## Background
Hospitals, biobanks and research laboratories keep blood, tissue and cell samples at about −80 °C for years. They need an upright freezer of medium size that stands in an ordinary laboratory and is opened many times a day. A lost sample can't be replaced, so reliability comes before price. It is a premium product, but it sells against others. About 2,000 are wanted a year.

## Goals
- Hold any set temperature from −40 to −80 °C in a room of up to 30 °C.
- Offer at least 300 L, and room for at least 170 boxes in the users' racks.
- Leave at least a third of the boxes shut in while one rack is taken out.
- Open and shut with no more than 80 N at the hand.
- Open again within a minute of being shut, and never freeze shut at the seal.
- Give an alarm for at least 8 hours of a power cut.
- Lock by key, and also by a padlock with a 6 mm shackle.

## Constraints
- Racks: 140 mm wide, 565 mm deep plus a 28 mm handle, 225 mm high. Each holds 16 boxes of 133 × 133 × 52 mm and weighs up to 7 kg. Each storage level bears 40 kg.
- The freezer rolls through a doorway 900 mm wide and 2,030 mm high, and is at most 1,050 mm deep.
- Empty mass is at most 300 kg.
- Once set up, it doesn't tip under 250 N at its top (IEC 61010-1).
- Supply is 115 V, 60 Hz, through a cord with an IEC 60320 C19 connector, at no more than 12 A in steady running.
- Refrigerants have a low warming potential. If flammable, there is at most 150 g in a circuit.
- Users pass their own probe, up to 20 mm thick, into the chamber.
- The chamber is thawed, mopped and wiped with 70% ethanol.

## Design

## What −80 °C asks for
I aim at −86 °C, to have a margin, so the refrigerant must boil near −90 °C. Propane at that temperature boils at about 0.06 bar and condenses at 13 bar in a warm room. That is a pressure ratio of about 200, which no single compressor stage can work at. With two stages, ethane boils near 1 bar and condenses at about 11 bar against propane, which boils at about 1.4 bar. Each ratio is then 9 to 12.

Foam alone would leak about 0.022 × 4.1 m² × 110 K / 0.115 m = 86 W, before the door seal. I estimate 280 W of cooling from the ethane stage. The charges are 110 g of propane and 70 g of ethane, both under 150 g.

## Choices that the doorway and the hand settle

| Question | Chosen | Alternative | Why it loses |
|---|---|---|---|
| Insulation | 98 mm foam and 20 mm vacuum panel in each side | foam only | equal resistance needs about 186 mm, so 802 mm overall grows to about 940 mm; the doorway is 900 |
| Machinery | below the chamber | behind it | a compressor's 180 mm foot takes the depth from 948 to about 1,130 mm; the limit is 1,050 |
| Inner doors | two | one per level | two already shut in half of the boxes; four double the latches, hinges and seals |
| Outer latch | lever with a cam | plain handle | the latch side needs about 510 N to squeeze the gasket; the hand may give 80 N |

## A chamber built round the racks
The chamber is 460 × 645 × 1,150 mm, or 341 L. Three racks need 420 mm and have 436 mm between the shelf rails. Three shelves and the floor make four levels, the tightest 234 mm high under the shelf clips, so twelve racks hold 192 boxes. The middle shelf's surface lies 5 mm above the mullion between the inner doors, so a rack slides out over it.

A shelf is 1.2 mm stainless sheet with lips. Under 490 N its sides see 490 × 558 / 8 × 17.8 / 13,600 = 45 MPa, and the sheet between the lips sees more, about 0.44 × 0.0019 × 434² / 1.2² = 109 MPa. Its four clips hook into slotted rails and lift out for washing.

The ethane tube runs ten times round three sides of the liner, on the outside, which leaves the inside smooth to wipe. Its three lengths are joined inside the foam, where no one can repair them, so they are leak-tested before foaming.

## Keeping the mouth from freezing
A plastic frame, 3 mm thick, bridges the steel shell and the liner, and the outer door's seal presses on it. Steel here would carry heat straight in. Behind its face lies a 6 mm copper loop of condensing propane that warms the seat.

Air shut in the chamber cools and shrinks. At 1 kPa below the room, the mouth of 0.52 × 1.21 m is held with 630 N. A port through the door lets air in. Its narrowest bore is 7 mm, a 3 W heater keeps ice out, and a foam filter slows the draught.

## A latch that squeezes and then holds
The gasket has four bulbs, 14.7 m in all, squeezed by 3 of their 13 mm. At an estimated 0.069 N/mm they push with 1,010 N, of which 509 N falls on the strike post. The cam's slot draws the door in by 6 mm. Its last part is concentric with the pivot, so the gasket can't turn the lever back.

The hand pulls 200 mm from the pivot. Friction on that seat and in the pivot costs it 509 × (0.12 × 61 + 0.15 × 6) / 200 = 21 N. A spring tongue cut in the cam clicks in behind the post and holds the lever even when suction unloads the cam. It brings the estimated peak to 49 N opening and 38 N shutting. The price is a slot that must stay greased: with dry friction and a stiff gasket, opening could take about 68 N. That sets the lever's length: with the hand at 143 mm it would be 68 × 200 / 143 = 95 N.

The strike plate has slots that move it 2 mm either way, to set the squeeze. A key lock throws a bolt into the latch plate, and two 8 mm eyes take the padlock. A pull of 150 N on the locked lever twists the lock with about 150 × 200 / 33 × 25 = 22,700 N·mm, or 23 N·m; it holds 25. At the loop's top, about 240 mm from the pivot, the same pull gives 27 N·m, so the lock must be stronger, or its bolt further from the pivot, before release.

## The base
Four castors of 250 kg each carry it. On an uneven floor two opposite castors can take nearly all the weight, about 150 kg each at 300 kg empty. The freezer must be emptied before it is rolled, but someone may still roll it full. With 160 kg stored it would be 230 kg each, 15% too much for castors of 200 kg.

Two levelling feet stand ahead of the front castors, 20 mm behind the cabinet's face. Feet 60 mm further back would leave the forward tipping moment only 6% to spare; at 200 kg their place adds 200 × 9.81 × 0.06 = 118 N·m. They stand on two arms of the front cross bar, 60 mm wide and 10 mm thick. With half of 460 kg on it, an arm sees 2,256 × 66 / 1,000 = 149 MPa; at 28 mm wide it would see 319 MPa and yield.

A push to the right is harder to withstand, because the open doors hang out there. By estimate they put 22 × 0.67 + 7 × 0.41 = 17.6 kg·m on that side, and the compressors and the rest take back 4.7, which leaves 12.9. The feet are therefore 320 mm from the middle. From a foot to a rear castor that has turned inward, the line of support passes 301 mm from the middle. At 200 kg that resists 9.81 × (200 × 0.301 − 12.9) = 464 N·m, hardly more than the push. So a ballast bar of 9.8 kg lies on the left of the base pan, 314 mm out: 9.81 × (210 × 0.301 − 12.9 + 3.1) = 524 N·m. With the feet 200 mm from the middle it would rock at about 380. Forward, the bar adds another 39 N·m.

The fan draws air through the front grille, a washable filter and the condenser, and blows it over the compressors and out through the side and rear covers. Each suction line has a loop that takes up the compressor's shaking.

## Materials and processes at 2,000 a year

| Pieces | Material | Process and what it asks |
|---|---|---|
| Shell, door skin, base pan and frames, covers | steel DC01, 0.8 to 3 mm | laser or turret punch, brake, spot weld, powder; tabs for the welds |
| Cross bars; ballast bar | steel S235 | laser; sawn from 50 mm square bar |
| Liner, shelves, rails | stainless steel 304 | laser, brake; inside radius mostly one thickness |
| Mouth frame, inner door frames | PC | extruded and mitred; even walls |
| Gaskets | silicone | extruded, mitred, glued; barbed feet |
| Insulation | polyurethane foam | poured in a fixture; closed seams and a fill hole |
| Hinge leaves; lever | zinc; aluminium A356 | pressure and gravity die casting; draft |
| Cam; strike post | spring steel; 16MnCr5 | laser; turning; both hardened and nickel plated |
| Hinge pins | 23MnB4 | cold headed, hardened |
| Pod, grille, port cup | ABS | injection moulded; draft |
| Refrigerant lines | copper | CNC bent, torch brazed; mostly radius 2 d or more |

Bought parts include the compressors, fan, plate exchanger, oil separator, tank, driers, vacuum panels, castors, inner hinges, lock, sensors, power supply and battery.

## Order of assembly
1. Weld and coat the base. Fit castors, condenser, fan, compressors, vessels and electrics box.
2. Weld the liner, fix the evaporator, exchanger and capillaries to it, and leak-test.
3. Weld and coat the shell. Glue in the vacuum panels, lay the warm loop, slide the liner in from behind, fit the mouth frame, close the back and foam.
4. Bolt the cabinet to the base. Braze the lines, leak-test, evacuate, charge and lag.
5. Fit sensors, shelves and inner doors. Foam the outer door, hang it on its lift-off hinges, then fit lever and pod.
6. Close the lid and covers, and fit the grille last.

## Check against the brief

| Target | Verdict |
|---|---|
| −40 to −80 °C at 30 °C | to be tested; 280 W estimated against 86 W plus the mouth |
| 300 L; 170 boxes | met: 341 L; 192 |
| A third shut in | met: half; the inner doors' latches still need a detent |
| 80 N at the hand | to be tested; 49 N estimated to turn the lever and 55 N to pull the door free of suction and ice; about 68 N at the lever if the grease dries out |
| Reopens in a minute; seal doesn't freeze | to be tested; at 1 kPa the lever would need 630 × 368 / 782 = 296 N, so the port's flow through its filter has to be worked out first, and its bore widened if relief takes over a minute |
| Alarm for 8 h | to be tested; 7 Ah / 0.6 A = 11.7 h with a new battery |
| Key and 6 mm padlock | padlock met: 8 mm eyes; key lock fitted, but too weak for 150 N at the loop's top |
| Racks fit | met: 436 mm for 420; 234 mm for 225; 628 mm from inner door to probe guard for 593 with the handle |
| 40 kg a level | to be tested; shelf 109 MPa at 50 kg, clips to be proof-loaded |
| Doorway; depth 1,050 mm | met: 802 wide over lever and hinges, 1,846 high; 948 deep |
| 300 kg empty | to be weighed; 210 to 280 kg estimated |
| 250 N at the top | to be tested; 250 × 1.846 = 461 N·m against estimates of 490 + 118 + 39 = 647 forward and 524 to the right |
| C19 cord; 12 A | C20 inlet fitted; current to be tested: 905 W / 115 V / 0.8 = 9.8 A |
| 150 g a circuit; low warming potential | met: 110 g and 70 g; propane and ethane are both below 10 times CO₂ |
| 20 mm probe | met: 25 mm port; its bungs are closed, so the cable needs a hole cut in them |
| Thawing, ethanol | to be tested on the PC frames; liner and shelves are stainless |
| Cost | not costed |

The lock under a hard pull has no margin yet; the thinnest others are the push to the right and the latch without its grease. The inner doors' latches are held by friction only. The outer door backs them up when it is shut, but not while a rack is taken out, so they still need a detent.

## What could still bring the freezer down
The tipping sums rest on estimated masses, and it could fall on someone. Its release therefore waits until the first freezer, empty, has been weighed and pushed with 250 N at its top: to the right with all doors wide open, and forward with them at right angles.

design.py (build123d, millimetres) builds the pieces and their assembly, and ends with product, the parts list, where each made piece names the folder of its shop programs. Its other words: bodies: what moves as one, the first standing still; joins: how the copies of a body hold; joints: a tree, each at 0 in the pose drawn; stops: copies that meet at the end of a range; followers: pushed along until they touch; order: each copy with the way it comes from, and how far; show: about six seconds of the product at work; limbs: a latch, tab or flap that bends as part of its piece; carries: the load of its use; yearly: how many are made in a year; spec: the ratings, loads, sizes and flows of such a product; harnesses: wires and cables with their ends, holds and runs, cut to length. Part 1 of 4:

FILE: design.py
"""Upright -86 C laboratory freezer, 341 L, with a two-stage cascade."""
import math

from build123d import *


# Cabinet; its front face is y = 0
W, Z0, Z1, SKIN = 700, 440, 1846, 0.8
DEPTH = 800
H, ZC = Z1 - Z0, (Z0 + Z1) / 2
FLANGE_W, FLANGE_H, LAP = 48, 56, 20
MOUTH_W, MOUTH_H, BAND, BREAKER_T = 520, 1210, 52, 3
RECESS, STEP, MULLION = 52, 30, (20, 30, 1.5)
LINER_W, LINER_H, LINER_BACK, LINER_R = MOUTH_W - 2 * STEP, MOUTH_H - 2 * STEP, 697, 20
PROBE_PORT, PROBE_BORE = (-120, ZC + 448), 25
PILASTER, PILASTER_Y, SLOT_PITCH, SHELF_Z = (28, 12, 1.5), (96, 654), 48, (ZC - 288, ZC, ZC + 288)
SHELF, SHELF_Y, SHELF_LIP = (434, 594, 20, 1.2), 375, 26
VIP_T, BAR, THICK_BAR, NUT_PLATE, NUT_PITCH = 20, (88, 30, 8), 10, (50, 14, 4), 32
CABINET_BOLTS, FILL_HOLE = [(x, y) for x in (-326, 326) for y in (60, 740)], (-150, 250)
BACK_SCREWS = [(s * (W - LAP) / 2, 330 * k) for s in (-1, 1) for k in range(-2, 3)]
GUARD, GUARD_AT, GUARD_SCREW, PROBE_OFF = (40, 90, 24, 1.2), (120, ZC - 58), 28, 13  # over the chamber's probe
PROBE_CONDUIT = 10, 1.5, 25, [(GUARD_AT[0], LINER_BACK - 2, ZC - 148), (GUARD_AT[0], 740, ZC - 148), (GUARD_AT[0], 740, Z0 - 2)]
GUIDE, GUIDE_AT, GUIDE_PITCH = (45, 34, 7.5), (-231, 462), 28

# Inner doors
INNER_W, INNER_H, INNER_T, INNER_Y, INNER_LIP, INNER_SKIN = 490, 584, 35, 10, 16, 0.6
INNER_Z = (ZC - 296, ZC + 296)
INNER_AXIS, INNER_HINGE_Z, INNER_HINGE_H, INNER_SCREW_Y, INNER_SWING = (252.5, 3), (-245, 245), 66, 24, 135
POCKET, POCKET_AT = (62, 112, 16), (-198, 82)
CATCH_Y, CATCH_Z, CATCH_T, CATCH_GAP, CATCH_SWING = 20, 6, 2, 4, 42
HOOK, KEEPER_Z, KEEPER_T, KEEPER_TAB, INNER_GASKET = (19, 29), 28, 2.5, (7, 12.2), (12, [-6], 8, 0.7, 8.5, [-6])

# Outer door, hinges and latch
DOOR_BACK, DOOR_FRONT, DOOR_R, DOOR_SWING = -16, -95, 40, 135
TAB, DOOR_FILL = 12, (0, -55)
SEAL_W, SEAL_H, BULB, BULB_PITCH = MOUTH_W + 2 * BAND + 6, MOUTH_H + 2 * BAND + 6, 13, 14.5
FEET, PANEL = (-18, -45), (SEAL_W - 126, SEAL_H - 126, 1)
DOOR_GASKET = 58.5, [-7.5 - BULB_PITCH * k for k in range(4)], BULB, 1.2, 14, FEET  # width, bulbs, their size, wall and height, feet; silicone of 50 Shore A, which the breaker squeezes by 3
HINGE_Y, HINGE_OUT, HINGE_H, HINGE_Z, KNUCKLE, PIN = -8, 18, 100, (ZC - 638, ZC, ZC + 638), 20, 10
LEAF_T, LEAF_SCREW_Y, LEAF_SCREWS, PIN_END = 5, 27, (-32, 0, 32), 35
TIGHT, FREE = (PIN + 0.06) / 2, (PIN - 0.2) / 2  # the pin's knurled end is pressed into the cabinet's leaf; its plain end runs in the door's
PIN_PROFILE = (0, -PIN_END), (TIGHT - 0.5, -PIN_END), (TIGHT, 0.5 - PIN_END), (TIGHT, -2), (FREE, -1.5), (FREE, PIN_END - 3), (FREE - 1.5, PIN_END), (0, PIN_END)
LATCH_Y, LATCH_Z, POST_R, DRAW_IN, POST, LEVER_SWING = -36, 1160, 56, 6, 10, 90
PLATE_T, CAM_Z, CAM_T, HUB_TOP, HOUSING_TOP, LOOP_Z, LOOP_BAR, LEVER_DRAFT = 5, 8, 4, 41, 40, 60, 16, 1.5
HUB_CORE = (5.2, 25), (5.9, HUB_TOP), (12.5, HUB_TOP), (13, LOOP_Z + 3), (0, LOOP_Z + 3)
LATCH_SCREWS, CAM_SCREWS, STRIKE_SCREWS = [(0, -28), (0, -58)], [(15, 29), (-48, 29), (44, -46)], (-17, 17)
TONGUE, CLICK, TONGUE_STOP = 6, 1, 2  # the cam's spring tongue: its depth, how far the post bends it, and the gap to its stop
SLOT_R, TONGUE_ROOT, NOSE_ANGLES, TONGUE_BOX = POST_R - POST / 2 - 0.6, 265, (191, 185.5, 180), [[-50.5, -29.5, -1], [-33, 33, CAM_T + 1]]  # the slot's inner edge, where root and nose lie on it, and what bends
STRIKE_T, STRIKE_FLOAT = 4, 4  # slots set the gasket's squeeze
POST_PROFILE = (0, -3), (3.95, -3), (3.95, 0), (POST / 2, 0), (POST / 2, 13, 0.4), (9, 13), (9, 24), (8, 25), (0, 25)
STOP_R, STOP_PIN, PADLOCK, LOCK_AT, LOCK_WALL, LOCK_GRIP, BOLT_T = 27, (10, 12), (67, -54), (54.5, 6, 28), 4.2, 20.2, 3
BOLT_X = LOCK_AT[0] - LOCK_GRIP - 1
VENT, VENT_D, VENT_BORE, VENT_LENGTH, VENT_HEAD, LEAD_OUT = (-163, 1213), 12, 8, 76.5, (27, 4), 16.3
VENT_NECK, VENT_SEAT = 7, 30  # the filter's seat
CONDUIT = [(200, DOOR_FRONT - 3, 1230), (200, -45, 1230), (332, -32, 1060), (332, -32, Z0 - 2)]

# Control pod; x and y from its middle
POD, POD_Z, POD_T, POD_DRAFT, POD_SCREWS = (476, 200, 45), 1230, 3, 1.5, (-120, 0, 120)
POD_END_SCREW, POD_VENTS, POD_VENT = 60, (-175, 175), (70, 6)
OVERLAY, WINDOW, WINDOW_AT = (294, 112, 0.5), (81, 57), (-8, 10)
MAIN_DISPLAY, SMALL_DISPLAYS, MAIN_SIZE, SMALL_SIZE = (-9, 22), [(66, -28), (106, -28)], (38, 19), (22.5, 14)
KEYS, KEY, KEY_RIM = [(10, -5), (-25, -29), (9, -29), (108, 33)], 13, 7
LAMPS = [(-107, 14 - 7 * k) for k in range(5)] + [(x, 16 - 8.5 * k) for x in (57, 91) for k in range(4)] + [(79, 32)]
PCB_T, DISPLAY_BOARD, DISPLAY_Z, FILM_T, LIGHT_PIPE = 1.6, (280, 100), 32, 0.2, (3, 10)
KEY_TOP = POD[2] - DISPLAY_Z - PCB_T
DISPLAY_HOLES = [(-130, 42), (-130, -42), (130, 42), (130, -42), (-8, -42), (30, -2)]

# Base
BASE_Z, LEDGE_Z, COVER_Y, COVER_R, COVER_T = 70, 428, -70, 10, 1
PAN_T, FRAME_T, FRONT_T, FRAME_FLANGE = 3, 2, 1.5, 20
DECK, BASE_H, BASE_ZC, COVER_ZC = BASE_Z + PAN_T, Z0 - BASE_Z, (Z0 + BASE_Z) / 2, (LEDGE_Z + BASE_Z) / 2
GRILLE, GRILLE_AT, SLOTS, SLOT_W, LOUVRE_PITCH = (380, 326, 14), (-85, 248), 12, 340, 25
FILTER_T, FILTER_FRAME = 4, (SLOT_W - 2, GRILLE[1] - 8, 1)
GRILLE_FACE, LOUVRES = GRILLE[2] + 1.5, [LOUVRE_PITCH * (k - (SLOTS - 1) / 2) for k in range(SLOTS)]
MAGNETS, RAIL_SCREWS = [(x, y) for x in (-180, 180) for y in (-145, 145)], [(s * 158, z) for s in (-1, 1) for z in (-110, 110)]
BLANK, BLANK_AT, BLANK_SCREWS = (180, 226), (229, 247), [(x, y) for x in (-60, 60) for y in (-104, 104)]
DOOR_SWITCH, CABLE_NOTCH = (174, -36), (317, -56, 350)
PLUNGER_TOP, PLUNGER_RISE = 433.9, 5.5  # the edge of a block under the door holds it down on its ramp
SIDE_SCREWS, REAR_SCREWS = [(x, y) for x in (-295, 295) for y in (-135, 135)], [(x, y) for x in (-337, 337) for y in (-140, 140)]
CROSS_BAR, CROSS_BAR_Y, CASTOR_AT, LEVELLER_AT, TRAIL, TREAD = (680, 80, 10), (126, 720), (295, -20), (320, -106), 20, 44
ARM, BALLAST, BALLAST_AT = 60, (50, 500, 50), (-314, 423)  # the arms' width under the levelling feet; the bar that balances the open doors
CASTORS = [(s * CASTOR_AT[0], y + way * CASTOR_AT[1]) for s in (-1, 1) for y, way in zip(CROSS_BAR_Y, (1, -1))]
LEVELLERS = [(s * LEVELLER_AT[0], CROSS_BAR_Y[0] + LEVELLER_AT[1]) for s in (-1, 1)]

# Refrigeration
COIL_X, COIL_Y, COIL_Z, FIN, FIN_PITCH, FINS, TUBE_PITCH = GRILLE_AT[0], 30, 253, (44, 300, 0.2), 3.5, 83, 30
COIL_W, END_PLATE, FIN_BORE, HAIRPIN, RETURN_BEND = FIN_PITCH * (FINS - 1) + FIN[2], (75, 360, 24), 9.95, (10, 0.9, 310), (8, 0.8, 16)
TUBE_Z, MOUTH_X = [COIL_Z + TUBE_PITCH * (4.5 - k) for k in range(10)], 75
FAN_Y, FAN, FAN_D, FAN_HOLES = COIL_Y - FIN[0] / 2 + END_PLATE[0], 225, 218, [(x, y) for x in (-85, 85) for y in (-85, 85)]
SHROUD_SCREWS, COIL_SCREWS = [(x, y) for x in (-161, 161) for y in (-140, 140)], [(COIL_X + x, y) for x in (-161, 161) for y in (20, 60)]
COMPRESSORS, MOUNTS = [(-150, 290), (-150, 580)], [(x, y) for x in (-105, 105) for y in (-75, 75)]
STUB_X, SOCKET, JOINT_Z, SERVICE_Z, SWAY_Z, RETURN_Y, LAGGING = -20, 8, 352, 230, 408, -60, 19
SEPARATOR, SEPARATOR_OUT, TANK, TANK_AT, TANK_PORT, TEE_X = (120, 474), -12, (102, 330), (-230, 738), (70, 150), 10
# The exchanger and both accumulators stand in the left wall's foam; the pipes leave through slots in the floor and end in feet that point to the right
EXCHANGER, EXCHANGER_AT, EXCHANGER_PORTS, PORT = (206, 76, 40), (-289, 420, 640), (86, 21), 12
WALL_X, ETHANE_X = (EXCHANGER_AT[0] + s * EXCHANGER_PORTS[1] for s in (1, -1))
TOP_PORT, BOTTOM_PORT = (EXCHANGER_AT[2] + s * EXCHANGER_PORTS[0] for s in (1, -1))
PORT_Y, ACCUMULATOR, POCKET_XY, CASCADE_PROBE = EXCHANGER_AT[1] - PORT + SOCKET, (40, 200), (-300, EXCHANGER_AT[1] + EXCHANGER[2] + 4), 200
FOOT, DRIER, PIPE_SLOT, SEAL_T, BESIDE = 50, 100, (62, 14), 1.5, (8 + 2.5) / 2
HIGH_Y, LOW_Y = (y + RETURN_Y for _, y in COMPRESSORS)
RISER, FEED_Y, LOOP_ENDS, LOOP_OUT = (-250, 365), 410, [(40, 144), (75, 110)], 16
EVAP_X, EVAP_Y, EVAP_FRONT, EVAP_MOUTH = LINER_W / 2 + SKIN + 5, LINER_BACK + SKIN + 5, 100, 130
EVAP_Z = [ZC + 112 * (4.5 - k) for k in range(10)]
ACCUMULATORS = [(WALL_X, 330, TOP_PORT + 56), (WALL_X, EVAP_Y, EVAP_Z[-1] + 56)]
PASSES = [(x, y, z) for k, z in enumerate(EVAP_Z) for x, y in [(-EVAP_X, EVAP_FRONT), (-EVAP_X, EVAP_Y), (EVAP_X, EVAP_Y), (EVAP_X, EVAP_FRONT)][::(-1) ** k]]
SPLICES = [(EVAP_X, DEPTH / 2, EVAP_Z[3]), (0, EVAP_Y, EVAP_Z[6])]
LOOP_X, LOOP_LOW, LOOP_HIGH = MOUTH_W / 2 + LOOP_OUT, ZC - MOUTH_H / 2 - LOOP_OUT, ZC + MOUTH_H / 2 + LOOP_OUT


def drop(x, y, z):
    """Down through the floor, and a foot to the right."""
    return [(x, y, z), (x, y, JOINT_Z), (x + FOOT, y, JOINT_Z)]


def return_line(accumulator, y, top):
    """Over a crest, so that liquid cannot drain to the compressor."""
    x, start, z = accumulator
    return 8, 0.8, 25, [(x, start, z + ACCUMULATOR[1] - SOCKET), (x, start, top), *drop(x, y, top)]


# Copper lines: outside diameter, wall, bend radius, corners. Each end goes 8 into its socket. Each capillary is soldered along the falling leg of its return.
EVAPORATORS = [(10, 0.9, 25, corners) for corners in ([(-EVAP_X, EVAP_MOUTH, EVAP_Z[0]), *PASSES[1:13], SPLICES[0]], [SPLICES[0], *PASSES[13:26], SPLICES[1]],  # three lengths of 6 m tube
                                                      [SPLICES[1], *PASSES[26:-2], (WALL_X, EVAP_Y, EVAP_Z[-1]), (WALL_X, EVAP_Y, ACCUMULATORS[1][2] + SOCKET)])]
EXCHANGER_OUTLET = 10, 0.9, 25, [(WALL_X, PORT_Y, TOP_PORT), (*ACCUMULATORS[0][:2], TOP_PORT), (*ACCUMULATORS[0][:2], ACCUMULATORS[0][2] + SOCKET)]
HIGH_RETURN, LOW_RETURN = return_line(ACCUMULATORS[0], HIGH_Y, 1600), return_line(ACCUMULATORS[1], LOW_Y, 1700)
HIGH_CAPILLARY = 2.5, 0.85, 8, [(WALL_X, PORT_Y - SOCKET, BOTTOM_PORT), (WALL_X, 280, BOTTOM_PORT), (WALL_X, 280, 1560), (WALL_X, HIGH_Y + BESIDE, 1560), (WALL_X, HIGH_Y + BESIDE, 520), *drop(WALL_X, FEED_Y, 520)]
LOW_CAPILLARY = 2.5, 0.95, 8, [(ETHANE_X, PORT_Y - SOCKET, BOTTOM_PORT), (ETHANE_X, 385, BOTTOM_PORT), (ETHANE_X, 385, 505), (ETHANE_X, LOW_Y - BESIDE, 505), (WALL_X, LOW_Y - BESIDE, 505),
                               (WALL_X, LOW_Y - BESIDE, EVAP_Z[0]), (WALL_X, 85, EVAP_Z[0]), (-EVAP_X, 85, EVAP_Z[0]), (-EVAP_X, EVAP_MOUTH, EVAP_Z[0])]
RISER_LINE = 8, 0.8, 16, [(ETHANE_X, PORT_Y, TOP_PORT), (ETHANE_X, RISER[1], TOP_PORT), (ETHANE_X, RISER[1], 490), *drop(*RISER, 490)]
FRAME_LOOP = 6, 0.7, 12, [*drop(*LOOP_ENDS[0], LOOP_LOW)[::-1], *[(x, 3, z) for x, z in ((LOOP_ENDS[0][0], LOOP_LOW), (-LOOP_X, LOOP_LOW), (-LOOP_X, LOOP_HIGH), (LOOP_X, LOOP_HIGH), (LOOP_X, LOOP_LOW), (LOOP_ENDS[1][0], LOOP_LOW))],
                          *drop(*LOOP_ENDS[1], LOOP_LOW)]
FRAME_FEED, FRAME_RETURN = ((8, 0.9, 16, [(MOUTH_X - SOCKET, COIL_Y, z), (out, COIL_Y, z), (out, y, z), (out, y, JOINT_Z), (x + FOOT - SOCKET, y, JOINT_Z)]) for (x, y), z, out in zip(LOOP_ENDS, TUBE_Z[3:5], (175, 155)))
HOT_GAS_LINE = 8, 0.8, 16, [(STUB_X, 260, 200), (110, 260, 200), (110, 260, TUBE_Z[2]), (110, COIL_Y, TUBE_Z[2]), (MOUTH_X - SOCKET, COIL_Y, TUBE_Z[2])]
HIGH_LIQUID_LINE = 8, 0.8, 16, [(MOUTH_X - SOCKET, COIL_Y, TUBE_Z[9]), (110, COIL_Y, TUBE_Z[9]), (110, FEED_Y, TUBE_Z[9]), (110, FEED_Y, JOINT_Z), (WALL_X + FOOT + DRIER - SOCKET, FEED_Y, JOINT_Z)]
PRECOOLER_FEED = 8, 0.8, 16, [(STUB_X, 550, 200), (50, 550, 200), (50, 550, TUBE_Z[0]), (50, 420, TUBE_Z[0]), (140, 420, TUBE_Z[0]), (140, COIL_Y, TUBE_Z[0]), (MOUTH_X - SOCKET, COIL_Y, TUBE_Z[0])]
PRECOOLER_RETURN = 8, 0.8, 16, [(MOUTH_X - SOCKET, COIL_Y, TUBE_Z[1]), (195, COIL_Y, TUBE_Z[1]), (195, SEPARATOR[1], TUBE_Z[1]), (195, SEPARATOR[1], 270), (157, SEPARATOR[1], 270)]
SEPARATOR_LINE = 8, 0.8, 16, [(132, SEPARATOR[1] + SEPARATOR_OUT, JOINT_Z), (170, SEPARATOR[1] + SEPARATOR_OUT, JOINT_Z), (170, RISER[1], JOINT_Z), (RISER[0] + FOOT + DRIER - 2 * SOCKET, RISER[1], JOINT_Z)]
SUCTION_LINE = 10, 0.9, 25, [(STUB_X, 30, 240), (35, 30, 240), *[(x, y, SWAY_Z) for x, y in ((35, 30), (-30, 30), (-30, -170), (-100, -170), (-100, RETURN_Y))],  # y from its compressor; the loop takes up the shaking
                             (-100 + JOINT_Z - SWAY_Z, RETURN_Y, JOINT_Z), (WALL_X + FOOT - SOCKET, RETURN_Y, JOINT_Z)]
OIL_LINE = 4, 1.2, 10, [(157, SEPARATOR[1], 110), (185, SEPARATOR[1], 110), (185, 516, 110), (50, 516, 110), (50, 580, 110), (50, 580, 150), (TEE_X + 6, 580, 150)]
TANK_LINE = 2.5, 0.95, 8, [(TEE_X, 580, 158), (TEE_X, 580, 190), (TEE_X, TANK_AT[1], 190), (TANK_AT[0] + TANK_PORT[0], TANK_AT[1], 190), (TANK_AT[0] + TANK_PORT[0], TANK_AT[1], TANK_PORT[1] - SOCKET)]
WALL_DROPS, LOOP_DROPS = [(WALL_X, HIGH_Y, 8), (*RISER, 8), (WALL_X, FEED_Y, 2.5), (WALL_X, LOW_Y, 8)], [(*p, 6) for p in LOOP_ENDS]

# Electrics; x and y in the box from its middle
BOX, BOX_AT, BOX_LEGS = (250, 266, 90), (200, 663, 102), [(x, y) for x in (-110, 95) for y in (-120, 114)]
CONTROL_BOARD, CONTROL_AT, CONTROL_HOLES = (150, 170), (44, 45, 10), [(-68, 79), (-68, -46), (-20, 36), (69, 60), (69, -79), (-20, -79)]
SUPPLY_AT, INLET_AT, INLET_CUT, ROCKER_AT = (-68, -88), (-85, 40), (34, 58), (20, 55)
INLET_PINS = [(-6.5, -18), (6.5, -18), (0, -10)]  # IEC 60320 C20
BOX_EARTHS, PAN_EARTHS, RING_T, RINGS = [(-80, 70), (-90, -25)], [(0, 775), (326, 510)], 0.8, (1, 3, 1, 2, 1, 1, 1)
SOCKETS = [(70, 17, (14, 13)), (98, 19.5, (19, 18))]  # USB, and the remote alarm with room for its plug, MSTB 2,5/3-ST-5,08
LOAD_GROMMETS, SIGNAL_GROMMETS, GROMMET_Z = (50, 20, -10), (25, 65, 105), 50
FRONT_GROMMETS, AMBIENT_AT, BATTERY, BATTERY_AT = [(215, 150), (174, 340)], (GRILLE[0] / 2 + 2, -28), (65, 151, 94), (235, 270)
STRAP_SCREW, WALL_TIE, DOOR_PLUG, DOOR_CABLE, DOOR_BUNDLE = 89, (255, 335), (FRONT_GROMMETS[0][0], -5, 250), 4, 6.2
RACK, RACK_AT = (140, 565, 225), (0, 95)
TIES = {"low": (0, 664, 90), "high 1": (5, 620, 0), "high 2": (5, 450, 0), "fan 1": (30, 590, 0), "fan 2": (62, 410, 0), "fan 3": (62, 225, 0), "battery": (230, 440, 0),
        "sensor 1": (270, 440, 0), "sensor 2": (285, 185, 0), "door 1": (310, 440, 0), "door 2": (310, 310, 0), "door 3": (310, 185, 0)}  # bridges in the pan: x, y, turn

CUT, LOW = Mode.SUBTRACT, (Align.CENTER, Align.CENTER, Align.MIN)
FORWARD, BACKWARD, RIGHTWARD, LEFTWARD, DOWNWARD = Rot(90, 0, 0), Rot(-90, 0, 0), Rot(0, 90, 0), Rot(0, -90, 0), Rot(0, 180, 0)  # where a piece's z points
SIDEWAYS = Location(Plane((0, 0, 0), (0, -1, 0), (-1, 0, 0)))  # x to the front, y up, z to the left


def block(x0, x1, y0, y1, z0, z1, mode=Mode.ADD):
    with Locations((x0, y0, z0)):
        Box(x1 - x0, y1 - y0, z1 - z0, align=Align.MIN, mode=mode)


def rods(places, d, length, mode=Mode.ADD):
    with Locations(*places):
        Cylinder(d / 2, length, align=LOW, mode=mode)


def holes(places, d):
    with Locations(*places):
        Hole(d / 2)


def countersunk(places, m):
    with Locations(*places):
        CounterSinkHole((m + 0.5) / 2, 1.12 * m, counter_sink_angle=90)


def polar(r, angle):
    return r * math.cos(math.radians(angle)), r * math.sin(math.radians(angle))


def outline(*corners):
    """A polygon; a third number rounds that corner."""
    with BuildSketch() as shape:
        Polygon(*[c[:2] for c in corners], align=None)
        for x, y, r in (c for c in corners if len(c) > 2):
            fillet(shape.vertices().sort_by_distance((x, y, 0))[0], r)
    return shape.sketch


def strip(t, *line):
    """The section of a bent sheet that lies left of a line; a third number is an inside radius other than t."""
    left = [Vector(a[1] - b[1], b[0] - a[0]).normalized() for a, b in zip(line, line[1:])]
    near, far = [], []
    for corner, a, b in zip(line, left[:1] + left, left + left[-1:]):
        other, r, turn = Vector(corner[:2]) + (a + b) * (t / (1 + a.dot(b))), (*corner, t)[2], a.cross(b).Z
        near.append((*corner[:2], r + t * (turn > 0))[:3 if turn else 2])
        far.append((other.X, other.Y, r + t * (turn < 0))[:3 if turn else 2])
    return outline(*near, *far[::-1])


def tray(w, d, t, front=0, right=0, back=0, left=0):
    """A sheet on z = 0 with flanges folded up. A flange is its height, or its height and how far it stops short of the corners."""
    x0, x1, y0, y1 = 2 * t * bool(left) - w / 2, w / 2 - 2 * t * bool(right), 2 * t * bool(front) - d / 2, d / 2 - 2 * t * bool(back)
    with BuildPart() as sheet:
        block(x0, x1, y0, y1, 0, t)
        for rim, turn, out, start, end in ((right, 0, w / 2, y0, y1), (back, 90, d / 2, -x1, -x0), (left, 180, w / 2, -y1, -y0), (front, 270, d / 2, x0, x1)):
            if rim:
                high, short = rim if isinstance(rim, tuple) else (rim, 0)
                extrude(Rot(0, 0, turn) * Plane.XZ.offset(short - end).location * strip(t, (out - 4 * t, 0), (out, 0), (out, high)), end - start - 2 * short)
    return sheet.part


def end_cap(w, front, back, r, t, sides=(-1, 1)):
    """A plate inside a skin with two round front corners; its tabs are spot welded to the skin."""
    tabs = [(Pos(0, front), w - 2 * r - 6)] + [(Pos(s * w / 2, (front + r + back) / 2) * Rot(0, 0, 90 * s), back - front - r - 6) for s in sides]
    with BuildPart() as cap:
        extrude(outline((-w / 2, back), (-w / 2, front, r), (w / 2, front, r), (w / 2, back)), t)
        for place, length in tabs:
            rooms([place], length + 2, 6 * t, t)
            extrude(place * Plane.YZ.location * strip(t, (0, TAB), (0, 0), (5 * t, 0)), length / 2, both=True)
    return cap.part


def plate(w, d, t, r=0, bores=(), bore=0):
    with BuildPart() as flat:
        with BuildSketch():
            RectangleRounded(w, d, r) if r else Rectangle(w, d)
        extrude(amount=t)
        if bores:
            holes(bores, bore)
    return flat.part


def turned(*profile):
    with BuildPart() as part:
        revolve(Plane.XZ * outline(*profile), Axis.Z)
    return part.part


def ring(d, bore, length):
    return turned((bore / 2, 0), (d / 2, 0), (d / 2, length), (bore / 2, length))


def mitred(section, length):
    """One side of a frame, along x; the section's x points out of the frame and its y to the back."""
    with BuildPart() as bar:
        extrude(Plane.YZ * section, length / 2 + 100, both=True)
        extrude(outline((90 - length / 2, -90), (length / 2 - 90, -90), (length / 2 + 90, 90), (-90 - length / 2, 90)), 100, both=True, mode=Mode.INTERSECT)
    return bar.part


def frame(y, z, w, h):
    """Where the bottom, left, top and right side of a frame lie."""
    return [Pos(0, y, z) * BACKWARD * Rot(0, 0, 90 * k) * Pos(0, (h, w)[k % 2] / 2) for k in range(4)]


def pipe(d, wall, radius, corners):
    with BuildPart() as tube:
        with BuildLine() as path:
            FilletPolyline(*corners, radius=radius)
        with BuildSketch(Plane(corners[0], z_dir=Vector(corners[1]) - Vector(corners[0]))):
            Circle(d / 2)
            if wall:
                Circle(d / 2 - wall, mode=CUT)
        sweep(path=path.line)
    return tube.part


def hairpin(d, wall, leg):
    with BuildPart() as tube:
        with BuildLine() as path:
            Line((leg, TUBE_PITCH / 2), (0, TUBE_PITCH / 2))
            ThreePointArc((0, TUBE_PITCH / 2), (-TUBE_PITCH / 2, 0), (0, -TUBE_PITCH / 2))
            Line((0, -TUBE_PITCH / 2), (leg, -TUBE_PITCH / 2))
        with BuildSketch(Plane((leg, TUBE_PITCH / 2), z_dir=(-1, 0, 0))):
            Circle(d / 2)
            Circle(d / 2 - wall, mode=CUT)
        sweep(path=path.line)
    return tube.part


# Where pieces lie
CABINET, DOOR_AXIS, RACK_PLACE = Pos(0, 0, ZC), (W / 2 + HINGE_OUT, HINGE_Y), Pos(*RACK_AT, SHELF_Z[1] + SHELF[2])
LATCH = Pos(-W / 2, LATCH_Y, LATCH_Z) * SIDEWAYS
STRIKE = LATCH * Pos(-POST_R, 0)
CAM_TURN = Rot(0, 0, -40)  # the latch's axes in the cam plate, whose own y runs along its tongue
LOCK_SEAT = Pos(*LOCK_AT) * Rot(0, 90 - LEVER_DRAFT, 0)  # square to the inside of the wall
LOCK = LATCH * LOCK_SEAT
CABINET_LEAVES = [Pos(W / 2, HINGE_Y, z) * RIGHTWARD for z in HINGE_Z]
DOOR_LEAVES = [p * Rot(0, 0, 180) for p in CABINET_LEAVES]
CABINET_BARS, DOOR_BARS = ([p * Pos(0, LEAF_SCREW_Y, -SKIN - BAR[2]) for p in leaves] for leaves in (CABINET_LEAVES, DOOR_LEAVES))
STRIKE_BAR, LATCH_BAR = (p * Pos(0, y, -SKIN - t) * Rot(0, 0, 90) for p, y, t in ((STRIKE, 0, BAR[2]), (LATCH, -28, THICK_BAR)))
FLOOR_PLATES = [Pos(x, y, Z0 + SKIN) for x, y in CABINET_BOLTS]
GUIDES = [Pos(GUIDE_AT[0], 0, GUIDE_AT[1]) * FORWARD, Pos(GUIDE_AT[0], DOOR_BACK, GUIDE_AT[1]) * BACKWARD, Pos(DOOR_SWITCH[0], DOOR_SWITCH[1] + 6 - GUIDE[1] / 2, Z0) * DOWNWARD]
BACK_PLACE, GUARD_PLACE = Pos(0, DEPTH + SKIN, ZC) * FORWARD, Pos(GUARD_AT[0], LINER_BACK, GUARD_AT[1]) * FORWARD
GUARD_EYE, GUARD_SCREWS = GUARD_PLACE * Pos(0, -GUARD[1] / 2, PROBE_OFF) * FORWARD, [GUARD_PLACE * Pos(s * GUARD_SCREW, 0) for s in (-1, 1)]
PROBE_MOUTHS = [Pos(*PROBE_CONDUIT[3][-1]), Pos(*PROBE_CONDUIT[3][0]) * BACKWARD]
VIPS = [(Pos(s * (SKIN - W / 2), DEPTH / 2, ZC) * turn, (1290, 680)) for s, turn in ((1, RIGHTWARD), (-1, LEFTWARD))]
VIPS += [(Pos(0, DEPTH / 2, Z1 - SKIN) * DOWNWARD, (620, 680)), (Pos(0, DEPTH, 1010) * FORWARD, (600, 1000))]
DOOR_VIPS = [(Pos(0, DOOR_FRONT + SKIN, z) * BACKWARD, (580, 460)) for z in (790, 1555)]
BREAKER, TRIM, GASKET = frame(0, ZC, MOUTH_W, MOUTH_H), frame(DOOR_BACK, ZC, SEAL_W, SEAL_H), frame(DOOR_BACK + 2, ZC, SEAL_W, SEAL_H)
PILASTERS = [Pos(s * (PILASTER[1] - LINER_W / 2), y, ZC) * turn for s, turn in ((1, LEFTWARD), (-1, RIGHTWARD)) for y in PILASTER_Y]
INNER_DOORS = [Pos(0, INNER_Y, z) for z in INNER_Z]
INNER_FRAMES, INNER_SEALS = ([frame(y, z, INNER_W, INNER_H) for z in INNER_Z] for y in (INNER_Y, INNER_Y + INNER_T))
WALL_LEAVES = [Pos(MOUTH_W / 2, INNER_SCREW_Y, z + up) * LEFTWARD for z in INNER_Z for up in INNER_HINGE_Z]
KEEPERS = [Pos(-MOUTH_W / 2, INNER_SCREW_Y, z + CATCH_Z + KEEPER_Z) * RIGHTWARD for z in INNER_Z]
EDGE_LEAVES = [Pos(INNER_W / 2, INNER_SCREW_Y - INNER_Y, up) * RIGHTWARD for up in INNER_HINGE_Z]
CATCH = Pos(-INNER_W / 2, CATCH_Y - INNER_Y, CATCH_Z) * SIDEWAYS
WALL_NUTS = [p * Pos(0, 0, -BREAKER_T - NUT_PLATE[2]) for p in WALL_LEAVES + KEEPERS]
EDGE_NUTS = [p * Pos(0, 0, -2 - NUT_PLATE[2]) for p in EDGE_LEAVES + [CATCH * Pos(0, -NUT_PITCH / 2) * Rot(0, 0, 90)]]
NUT_HOLES = [(-NUT_PITCH / 2, 0), (NUT_PITCH / 2, 0)]
GRIP = CATCH * Pos(16 - CATCH_T / 2, 72.5, 0) * Location(Plane((0, 0, 0), (0, 0, -1), (1, 0, 0)))
POCKET_PLACE = Pos(POCKET_AT[0], 1.5, POCKET_AT[1]) * FORWARD
VENT_PLACE, VENT_FRONT = Pos(VENT[0], DOOR_BACK + 4, VENT[1]) * BACKWARD, Pos(VENT[0], DOOR_FRONT, VENT[1]) * FORWARD
CONDUIT_MOUTHS = [Pos(*CONDUIT[-1]), Pos(*CONDUIT[0]) * BACKWARD]
POD_PLACE = Pos(0, DOOR_FRONT, POD_Z) * FORWARD
POD_WALL, POD_EDGES = Rot(-POD_DRAFT, 0, 0) * FORWARD, [Pos(0, -POD[1] / 2), *[Pos(s * POD[0] / 2, POD_END_SCREW) * Rot(0, 0, 90 * s) for s in (1, -1)]]
POD_HOLES = [edge * POD_WALL * Pos(x, 13) for edge, screws in zip(POD_EDGES, (POD_SCREWS, [0], [0])) for x in screws]
DISPLAY_TOP = POD_PLACE * Pos(0, 0, DISPLAY_Z + PCB_T)
GRILLE_PLACE, BLANK_PLACE = Pos(GRILLE_AT[0], COVER_Y + GRILLE[2], GRILLE_AT[1]) * FORWARD, Pos(BLANK_AT[0], COVER_Y, BLANK_AT[1]) * FORWARD
SIDES = [Pos(-W / 2, DEPTH / 2, BASE_ZC) * Location(Plane.YZ), Pos(W / 2, DEPTH / 2, BASE_ZC) * SIDEWAYS]
REAR, SHROUD = Pos(0, DEPTH, BASE_ZC) * Rot(0, 0, 180) * FORWARD, Pos(COIL_X, FAN_Y + FRONT_T, COIL_Z) * FORWARD
BOX_PLACE = Pos(*BOX_AT)
BOX_GROMMETS = [Pos(-BOX[0] / 2, y, GROMMET_Z) * LEFTWARD for y in LOAD_GROMMETS] + [Pos(x, -BOX[1] / 2, GROMMET_Z) * FORWARD for x in SIGNAL_GROMMETS]
INLET, ROCKER, *LID_SCREWS = (Pos(x, BOX[1] / 2, z) * BACKWARD for x, z in (INLET_AT, ROCKER_AT, (-40, 80), (90, 80)))
WALL_EARTH, FUSE = Pos(-BOX[0] / 2, 109, 58) * LEFTWARD, Pos(*BATTERY_AT, DECK + BATTERY[2] + FRONT_T)
EARTHS = [*[BOX_PLACE * Pos(*p, FRONT_T) for p in BOX_EARTHS], BOX_PLACE * WALL_EARTH, *[Pos(*p, DECK) for p in PAN_EARTHS], Pos(-30, PAN_EARTHS[0][1], Z0 - PAN_T) * DOWNWARD, POD_PLACE * Pos(190, -60, PAN_T)]
EXCHANGER_PLACE, STAGES = Location(Plane(EXCHANGER_AT, (0, 0, 1), (0, 1, 0))), [Pos(0, y) for _, y in COMPRESSORS]
PORTS = [(s * EXCHANGER_PORTS[0], k * EXCHANGER_PORTS[1], -PORT) for s in (-1, 1) for k in (-1, 1)]
REDUCERS = [*[Pos(*p) * FORWARD for p in ((-EVAP_X, EVAP_MOUTH + SOCKET, EVAP_Z[0]), (ETHANE_X, PORT_Y, BOTTOM_PORT), (WALL_X, PORT_Y, BOTTOM_PORT))], Pos(WALL_X + FOOT - SOCKET, FEED_Y, JOINT_Z) * RIGHTWARD]
DRIERS = [Pos(x, y, JOINT_Z) * RIGHTWARD for x, y in ((RISER[0] + FOOT - SOCKET, RISER[1]), (WALL_X + FOOT, FEED_Y))]
PRESSURE_SWITCH, CLIP_PROBE = Pos(SEPARATOR[0], SEPARATOR[1] + 14, DECK + 227), Pos(HIGH_LIQUID_LINE[3][1][0], 120, TUBE_Z[9]) * FORWARD
AMBIENT_EYE, POCKET_FOOT = Pos(GRILLE_AT[0] + AMBIENT_AT[0], AMBIENT_AT[1], COVER_ZC) * RIGHTWARD, Pos(*POCKET_XY, Z0 + SKIN + 2)
PROBES = [*[eye * Pos(0, 0, 8) * DOWNWARD for eye in (GUARD_EYE, AMBIENT_EYE)], CLIP_PROBE * Pos(0, 7, -35)]


# Cabinet: spot-welded shell with a screwed back, welded liner, plastic breaker frame, foam
def shell_side(screws):
    with BuildPart() as side:
        add(tray(H, DEPTH, SKIN, front=FLANGE_W, back=LAP))
        rods([Pos(z, DEPTH / 2, W / 2 - x) * FORWARD for x, z in BACK_SCREWS if x > 0], 2.6, SKIN, CUT)
        holes([(x, y - DEPTH / 2) for x, y in screws], 5.5)
    return side.part


def make_left_side():
    return shell_side([(ZC - LATCH_Z + z, LATCH_Y + POST_R) for z in STRIKE_SCREWS])


def make_right_side():
    return shell_side([(z - ZC + up, HINGE_Y + LEAF_SCREW_Y) for z in HINGE_Z for up in LEAF_SCREWS])


def make_shell_top():
    with BuildPart() as top:
        with Locations((0, DEPTH / 2 - SKIN)):
            add(tray(W - 2 * SKIN, DEPTH - 2 * SKIN, SKIN, front=(FLANGE_H, FLANGE_W - 3 * SKIN), left=LAP, right=LAP))
    return top.part


def make_shell_floor():
    with BuildPart() as floor:
        add(make_shell_top())
        for places, d in ((CABINET_BOLTS, 9), ([POCKET_XY], 8), (PROBE_MOUTHS[:1], PROBE_CONDUIT[0] + 0.2), ([FILL_HOLE], 30)):  # the foam is injected through the last
            holes(places, d)
        rooms([(x + FOOT / 2 - 2, y) for x, y, _ in WALL_DROPS + LOOP_DROPS], *PIPE_SLOT, SKIN)
        rods([Pos(GUIDE_AT[0] + s * GUIDE_PITCH / 2, 0, GUIDE_AT[1] - Z0) * BACKWARD for s in (-1, 1)], 2.6, SKIN, CUT)
    return floor.part


def floor_seal(drops):
    xs, ys, _ = zip(*drops)
    return solid((min(xs) - 22, max(xs) + FOOT + 18, min(ys) - 22, max(ys) + 22, -SEAL_T, 0), *[([(x, y, -SEAL_T)], d, SEAL_T, CUT) for x, y, d in drops])


def make_shell_back():
    with BuildPart() as back:
        add(tray(W, H - 2 * SKIN, SKIN, front=(LAP, LAP + 2), back=(LAP, LAP + 2)))
        holes([(PROBE_PORT[0], PROBE_PORT[1] - ZC)], PROBE_BORE)
        holes(BACK_SCREWS, 4)
    return back.part


def make_hinge_bar():
    return plate(*BAR, 3, [(x, 0) for x in LEAF_SCREWS], 5)


def make_strike_bar():
    return plate(*BAR, 3, [(x, 0) for x in STRIKE_SCREWS], 5)


def make_latch_bar():
    with BuildPart() as bar:
        add(plate(*BAR[:2], THICK_BAR, 3, [(y + 28, 0) for _, y in LATCH_SCREWS], 5))
        holes([(28, 0)], 10)
    return bar.part


def make_floor_plate():
    return plate(BAR[1], BAR[1], THICK_BAR, 3, [(0, 0)], 8)


def make_nut_plate():
    return plate(*NUT_PLATE, 3, NUT_HOLES, 4)


def liner_plan():
    x, y = LINER_W / 2 + SKIN, LINER_BACK + SKIN
    return (x, RECESS + BREAKER_T), (x, y, LINER_R), (-x, y, LINER_R), (-x, RECESS + BREAKER_T)


def make_liner():
    with BuildPart() as liner:
        extrude(strip(SKIN, *liner_plan()), LINER_H / 2, both=True)
        rods([Pos(PROBE_PORT[0], LINER_BACK, PROBE_PORT[1] - ZC) * BACKWARD], PROBE_BORE, SKIN, CUT)
        with Locations((0, 0, -ZC)):
            rods([p * DOWNWARD for p in GUARD_SCREWS], 2.6, SKIN, CUT)
            rods(PROBE_MOUTHS[1:], PROBE_CONDUIT[0] + 0.2, 3, CUT)
    return liner.part


def make_probe_guard():  # the probe stands in a grommet in its tab
    w, h, deep, t = GUARD
    with BuildPart() as guard:
        extrude(Plane.XZ * strip(t, (-GUARD_SCREW - 8, 0), (-w / 2, 0), (-w / 2, deep - t), (w / 2, deep - t), (w / 2, 0), (GUARD_SCREW + 8, 0)), h / 2 - 3 * t, both=True)
        extrude(Plane.YZ * strip(t, (5 * t - h / 2, deep), (-h / 2, deep), (-h / 2, 2)), w / 2 - 4, both=True)
        with Locations((0, 0, deep)), GridLocations(1, 12, 1, 6):
            Box(w - 18, 5, 2 * t, mode=CUT)
        holes([(-GUARD_SCREW, 0), (GUARD_SCREW, 0)], 4)
        rods([Pos(0, -h / 2, PROBE_OFF) * BACKWARD], 9, t, CUT)
    return guard.part


def make_liner_roof():
    with BuildPart() as roof:
        extrude(outline(*[(*c[:2], *(r + SKIN for r in c[2:])) for c in liner_plan()]), SKIN)
    return roof.part


def make_liner_floor():
    return make_liner_roof()


def breaker_section():
    t, back = BREAKER_T, RECESS + BREAKER_T
    return outline((0, -t, 1), (BAND, -t, 1), (BAND, 0), (t, 0), (t, back), (t + SKIN - STEP, back), (t + SKIN - STEP, back + 15), (SKIN - STEP, back + 15), (SKIN - STEP, back), (-STEP, back), (-STEP, RECESS, 1), (0, RECESS))


def breaker_stile(screws):
    with BuildPart() as stile:
        add(mitred(breaker_section(), MOUTH_H))
        rods([Pos(x + s, 0, INNER_SCREW_Y) * BACKWARD for x in screws for s, _ in NUT_HOLES], 4.5, BREAKER_T, CUT)
    return stile.part


def make_breaker_rail():
    return mitred(breaker_section(), MOUTH_W)


def make_breaker_left():
    return breaker_stile([ZC - p.position.Z for p in KEEPERS])


def make_breaker_right():
    return breaker_stile([p.position.Z - ZC for p in WALL_LEAVES])


def make_mullion():
    deep, high, wall = MULLION
    with BuildPart() as bar:
        with BuildSketch(Plane.YZ):
            RectangleRounded(deep, high, 2 * wall)
            RectangleRounded(deep - 2 * wall, high - 2 * wall, wall, mode=CUT)
        extrude(amount=LINER_W / 2, both=True)
    return bar.part


def make_pilaster():
    wide, deep, t = PILASTER
    with BuildPart() as rail:
        add(tray(920, wide, t, front=deep, back=deep))
        with GridLocations(SLOT_PITCH, 1, 19, 1):
            Box(16, 1.9, 2 * t, mode=CUT)
    return rail.part


def make_shelf_clip():  # hooks over the lower edge of a slot; its heel bears on the pilaster
    with BuildPart() as clip:
        extrude(outline((0, -8), (0, -34, 1), (4, -34, 1), (22, -8), (22, -4), (2, -4), (2, 0), (-8, 0, 1), (-8, -14, 1), (-1.8, -14, 1), (-1.8, -8)), 1.5)
        extrude(Plane.YZ.offset(4) * strip(1.5, (-4, 0), (0, 0), (0, 14)), 18)
    return clip.part


def make_shelf():  # the front and back lips reach down past the clips, so that a rack cannot drag it out
    w, d, high, t = SHELF
    with BuildPart() as shelf:
        add(tray(w - 4 * t, d, t, front=SHELF_LIP, back=SHELF_LIP))
        extrude(Plane.XZ * strip(t, (12 - w / 2, high), (-w / 2, high), (-w / 2, 0), (w / 2, 0), (w / 2, high), (w / 2 - 12, high)), d / 2 - 2 * t, both=True)
    return shelf.part


def make_probe_sleeve():
    return ring(32, PROBE_BORE, DEPTH - LINER_BACK - SKIN)


def make_bung():
    return turned((0, 0), (16, 0), (16, 3), (12.55, 3), *[(r, z + up) for z in (8, 14) for r, up in ((12.55, -2), (13.2, 0), (12.55, 2))], (12, 18), (10, 18), (9.5, 3), (0, 3))


def make_guide_block():
    with BuildPart() as guide:
        with BuildSketch():
            RectangleRounded(*GUIDE[:2], 3)
        extrude(amount=GUIDE[2], taper=3)
        fillet(guide.edges().group_by(Axis.Z)[-1], 1.5)
        with BuildSketch():
            RectangleRounded(GUIDE[0] - 5, GUIDE[1] - 5, 2)
        extrude(amount=GUIDE[2] - 2.5, taper=3, mode=CUT)
        with GridLocations(GUIDE_PITCH, 1, 2, 1):
            add(turned((0, 0), (5, 0), (5.3, GUIDE[2] - 2), (0, GUIDE[2] - 2)))
            add(turned((0, 0), (2, 0), (2, 3), (3.5, 3), (3.7, GUIDE[2]), (0, GUIDE[2])), mode=CUT)
    return guide.part


def rooms(places, w, d, t):
    with Locations(*places):
        Box(w, d, t, align=LOW, mode=CUT)


def make_cabinet_foam():
    x, z, lined = W / 2 - SKIN, H / 2 - SKIN, BREAKER_T + SKIN - STEP
    with BuildPart() as foam:
        block(-x, x, SKIN, DEPTH - SKIN, ZC - z, ZC + z)
        chamfer(foam.edges(), 2)
        block(LAP - W / 2, W / 2 - LAP, DEPTH - 3, DEPTH, ZC - z + 2, ZC + z - 2)
        for grow, y in ((BREAKER_T, RECESS + BREAKER_T), (lined, RECESS + BREAKER_T + 15)):
            block(-MOUTH_W / 2 - grow, MOUTH_W / 2 + grow, 0, y, ZC - MOUTH_H / 2 - grow, ZC + MOUTH_H / 2 + grow, CUT)
        extrude(Pos(0, 0, ZC) * make_liner_roof().faces().sort_by(Axis.Z)[0], LINER_H / 2 + SKIN, both=True, mode=CUT)
        rooms([Pos(s * x, DEPTH / 2, ZC + up * z) * Pos(0, 0, -LAP) for s in (-1, 1) for up in (-1, 1)], 2 * SKIN, DEPTH, 2 * LAP)  # laps
        rooms([Pos(0, DEPTH - LAP / 2, ZC + up * z - SKIN) for up in (-1, 1)], W, LAP, 2 * SKIN)
        for place, size in VIPS:
            rooms([place], *size, VIP_T)
        rooms(CABINET_BARS + [STRIKE_BAR], *BAR)
        rooms(FLOOR_PLATES, BAR[1], BAR[1], THICK_BAR)
        rooms(WALL_NUTS, *NUT_PLATE)
        rods([p * Pos(*hole, -3) for p in WALL_NUTS for hole in NUT_HOLES], 4, 3, CUT)
        rods([GUIDES[0] * Pos(s * GUIDE_PITCH / 2, 0) * DOWNWARD for s in (-1, 1)] + [p * DOWNWARD for p in GUARD_SCREWS] + [BACK_PLACE * Pos(*p) for p in BACK_SCREWS], 3.5, 10, CUT)
        rods([Pos(PROBE_PORT[0], LINER_BACK, PROBE_PORT[1]) * BACKWARD], 32, DEPTH, CUT)
        rooms([EXCHANGER_PLACE], *EXCHANGER)
        rods([EXCHANGER_PLACE * Pos(*p) for p in PORTS], PORT + 0.4, PORT, CUT)
        rods(ACCUMULATORS, *ACCUMULATOR, CUT)
        rods(REDUCERS[:3], 8.2, 2 * SOCKET, CUT)
        rods([POCKET_FOOT], 8.2, CASCADE_PROBE, CUT)
        rods([(*POCKET_XY, Z0)], 10.4, SKIN + 2, CUT)
        for d, _, radius, corners in (*EVAPORATORS, EXCHANGER_OUTLET, HIGH_RETURN, LOW_RETURN, HIGH_CAPILLARY, LOW_CAPILLARY, RISER_LINE, FRAME_LOOP, PROBE_CONDUIT):
            add(pipe(d + 0.2, 0, radius, corners), mode=CUT)
    return foam.part


# Inner doors
def groove(u, face):
    """A groove for a gasket's barbed foot, and the wall round it."""
    return outline((u - 1.5, face), (u - 1.5, face - 1.5), (u - 3, face - 1.5), (u - 3, face - 4.5), (u + 3, face - 4.5), (u + 3, face - 1.5), (u + 1.5, face - 1.5), (u + 1.5, face)), outline((u - 4.5, face), (u - 4.5, face - 6), (u + 4.5, face - 6), (u + 4.5, face))


def gasket_section(width, bulbs, bulb, wall, high, feet):
    with BuildSketch() as section:
        Rectangle(width, 1.5, align=(Align.MAX, Align.MIN))
        with Locations(*[(u, high - bulb / 2) for u in bulbs]):
            Circle(bulb / 2)
            Rectangle(bulb / 2 + 2, high - bulb / 2, align=(Align.CENTER, Align.MAX))
            Circle(bulb / 2 - wall, mode=CUT)
        with Locations(*[(u, 0) for u in feet]):
            Polygon((-1.5, 0), (-1.5, -1.5), (-2.2, -1.5), (-0.6, -4.2), (0.6, -4.2), (2.2, -1.5), (1.5, -1.5), (1.5, 0), align=None)
    return section.sketch


def inner_section():
    slot, wall = groove(-6, INNER_T)
    with BuildSketch() as section:
        add(outline((0, 0, 1), (0, INNER_T), (-INNER_LIP, INNER_T), (-INNER_LIP, INNER_T - 1.5), (-2, INNER_T - 1.5), (-2, 1.5), (-INNER_LIP, 1.5), (-INNER_LIP, 0)))
        add(wall)
        add(slot, mode=CUT)
    return section.sketch


def inner_frame(length, bores=(), d=0):
    with BuildPart() as bar:
        add(mitred(inner_section(), length))
        if bores:
            rods([Pos(x, 0, y - INNER_Y) * FORWARD for x, y in bores], d, 2, CUT)
    return bar.part


def make_inner_rail():
    return inner_frame(INNER_W)


def make_inner_latch_stile():
    return inner_frame(INNER_H, [(-CATCH_Z, CATCH_Y)], 5.2)


def make_inner_hinge_stile():
    return inner_frame(INNER_H, [(z + s, INNER_SCREW_Y) for z in INNER_HINGE_Z for s, _ in NUT_HOLES], 4.5)


def make_inner_gasket_rail():
    return mitred(gasket_section(*INNER_GASKET), INNER_W)


def make_inner_gasket_stile():
    return mitred(gasket_section(*INNER_GASKET), INNER_H)


def make_inner_back_skin():
    return plate(INNER_W - 24, INNER_H - 24, INNER_SKIN)

def make_inner_front_skin():
    with BuildPart() as skin:
        add(make_inner_back_skin())
        rooms([(POCKET_AT[0] - 4, POCKET_AT[1])], POCKET[0] - 8, POCKET[1] - 18, INNER_SKIN)
    return skin.part


def pocket_bowl(wall, top):
    w, h, deep = POCKET
    with BuildPart() as bowl:
        for z, slope in ((top, 0), (-deep + wall, 11)):
            extent = (wall - w / 2 + 0.5 + slope / 10, w / 2 - 9 - wall - slope), h / 2 - 10 - wall - slope
            with BuildSketch(Plane.XY.offset(z)):
                with Locations((sum(extent[0]) / 2, 0)):
                    RectangleRounded(extent[0][1] - extent[0][0], 2 * extent[1], 4 - wall)
        loft()
    return bowl.part


def make_pocket():
    with BuildPart() as pocket:
        add(plate(*POCKET[:2], 3, 3))
        add(pocket_bowl(0, 0))
        add(pocket_bowl(2.5, 3), mode=CUT)
    return pocket.part


def make_inner_foam():
    x, z, y0 = INNER_W / 2, INNER_H / 2, 1.5 + INNER_SKIN
    with BuildPart() as foam:
        block(2 - x, x - 2, y0, INNER_T - 6, 2 - z, z - 2)
        block(10.5 - x, x - 10.5, y0, INNER_T - y0, 10.5 - z, z - 10.5)
        rooms(EDGE_NUTS, NUT_PLATE[0], NUT_PLATE[1] + 2, NUT_PLATE[2])
        rods([p * Pos(*hole, -6) for p in EDGE_NUTS for hole in NUT_HOLES], 4, 6, CUT)
        add(POCKET_PLACE * pocket_bowl(0, 0), mode=CUT)
    return foam.part


def make_catch():  # hook, arm under the grip and thumb tab; the arm's foot stops it on the door's face
    t, face, (seat, rim) = CATCH_T, 16, HOOK
    with BuildPart() as catch:
        with BuildSketch():
            Circle(rim)
            Circle(seat, mode=CUT)
            add(outline((0, 0), polar(60, 90), polar(60, 150), polar(60, 210)), mode=Mode.INTERSECT)
            add(outline((0, 0), polar(seat, 188), polar(seat + 4, 210)), mode=CUT)  # the ramp draws the door in
            add(outline((face - 2 * t, -46), (face - 2 * t, 90), (6, 90), (3, 50), (-4, 24), (-18, 9), (-7, 7), (-7, -5, 4), (3, -18), (3, -46)))
        extrude(amount=t)
        extrude(Plane.XZ.offset(-90) * strip(t, (face, -10), (face, t), (7, t)), 90)
        extrude(Plane.XZ.offset(16) * strip(t, (5, 0), (face, 0), (face, 9)), 30)
        holes([(0, 0)], 5.1)
    return catch.part


def make_catch_grip():
    with BuildPart() as grip:
        for high in (2.2, -3):
            extrude(outline((-7, -27.5, 3), (14, -27.5, 4), (43, -10, 6), (43, 27.5, 6), (-7, 27.5, 4)), high, taper=2)
            extrude(outline((12, -17, 2), (33, -4, 2), (33, 17, 2), (12, 17, 2)), high, taper=-2, mode=CUT)
        add(GRIP.inverse() * CATCH * Pos(0, 0, CATCH_GAP) * make_catch(), mode=CUT)
    return grip.part


def make_keeper():  # the hook bears on the edge of the tab
    t, (wide, high), end, back = KEEPER_T, KEEPER_TAB, KEEPER_Z + KEEPER_T / 2, CATCH_Y + HOOK[0] - 0.2 - INNER_SCREW_Y
    with BuildPart() as keeper:
        extrude(outline((-24, -9, 3), (end - 2 * t, -9, 3), (end - 2 * t, back), (-24, back, 3)), t)
        extrude(Plane.XZ.offset(-back) * strip(t, (end - 4 * t, 0), (end, 0), (end, high)), wide)
        holes(NUT_HOLES, 4.5)
    return keeper.part


# Outer door
def door_plan(inset, back):
    x, y = W / 2 - inset, DOOR_FRONT + inset
    return outline((-x, back), (-x, y, DOOR_R + SKIN - inset), (x, y, DOOR_R + SKIN - inset), (x, back))


def make_door_skin():
    x = W / 2
    with BuildPart() as skin:
        extrude(strip(SKIN, (FLANGE_W - x, DOOR_BACK), (-x, DOOR_BACK), (-x, DOOR_FRONT, DOOR_R), (x, DOOR_FRONT, DOOR_R), (x, DOOR_BACK), (x - FLANGE_W, DOOR_BACK)), H / 2, both=True)
        with Locations((0, 0, -ZC)):
            rods([p * Pos(s, LEAF_SCREW_Y, -SKIN) for p in DOOR_LEAVES for s in LEAF_SCREWS] + [LATCH * Pos(*p, -SKIN) for p in LATCH_SCREWS], 5.5, SKIN, CUT)
            rods([LATCH * Pos(0, 0, -SKIN)], 11, SKIN, CUT)
            for x, z, d in ((*VENT, VENT_D + 0.4), (VENT[0] + LEAD_OUT, VENT[1], 8), (*CONDUIT[0][::2], 16.2)):
                rods([Pos(x, DOOR_FRONT, z) * BACKWARD], d, SKIN, CUT)
    return skin.part


def make_door_top():
    with BuildPart() as cap:
        add(end_cap(W - 2 * SKIN, DOOR_FRONT + SKIN, DOOR_BACK - 2 * SKIN, DOOR_R, SKIN))
        extrude(Plane.YZ * strip(SKIN, (DOOR_BACK - 5, 0), (DOOR_BACK, 0), (DOOR_BACK, FLANGE_H)), W / 2 - FLANGE_W, both=True)
    return cap.part


def make_door_bottom():
    with BuildPart() as cap:
        add(make_door_top())
        holes([CONDUIT[-1][:2]], 16.2)
        holes([DOOR_FILL], 30)
        rods([Pos(0, 0, -Z0) * p * Pos(s * GUIDE_PITCH / 2, 0) * DOWNWARD for p in GUIDES[1:] for s in (-1, 1)], 2.6, SKIN, CUT)
    return cap.part
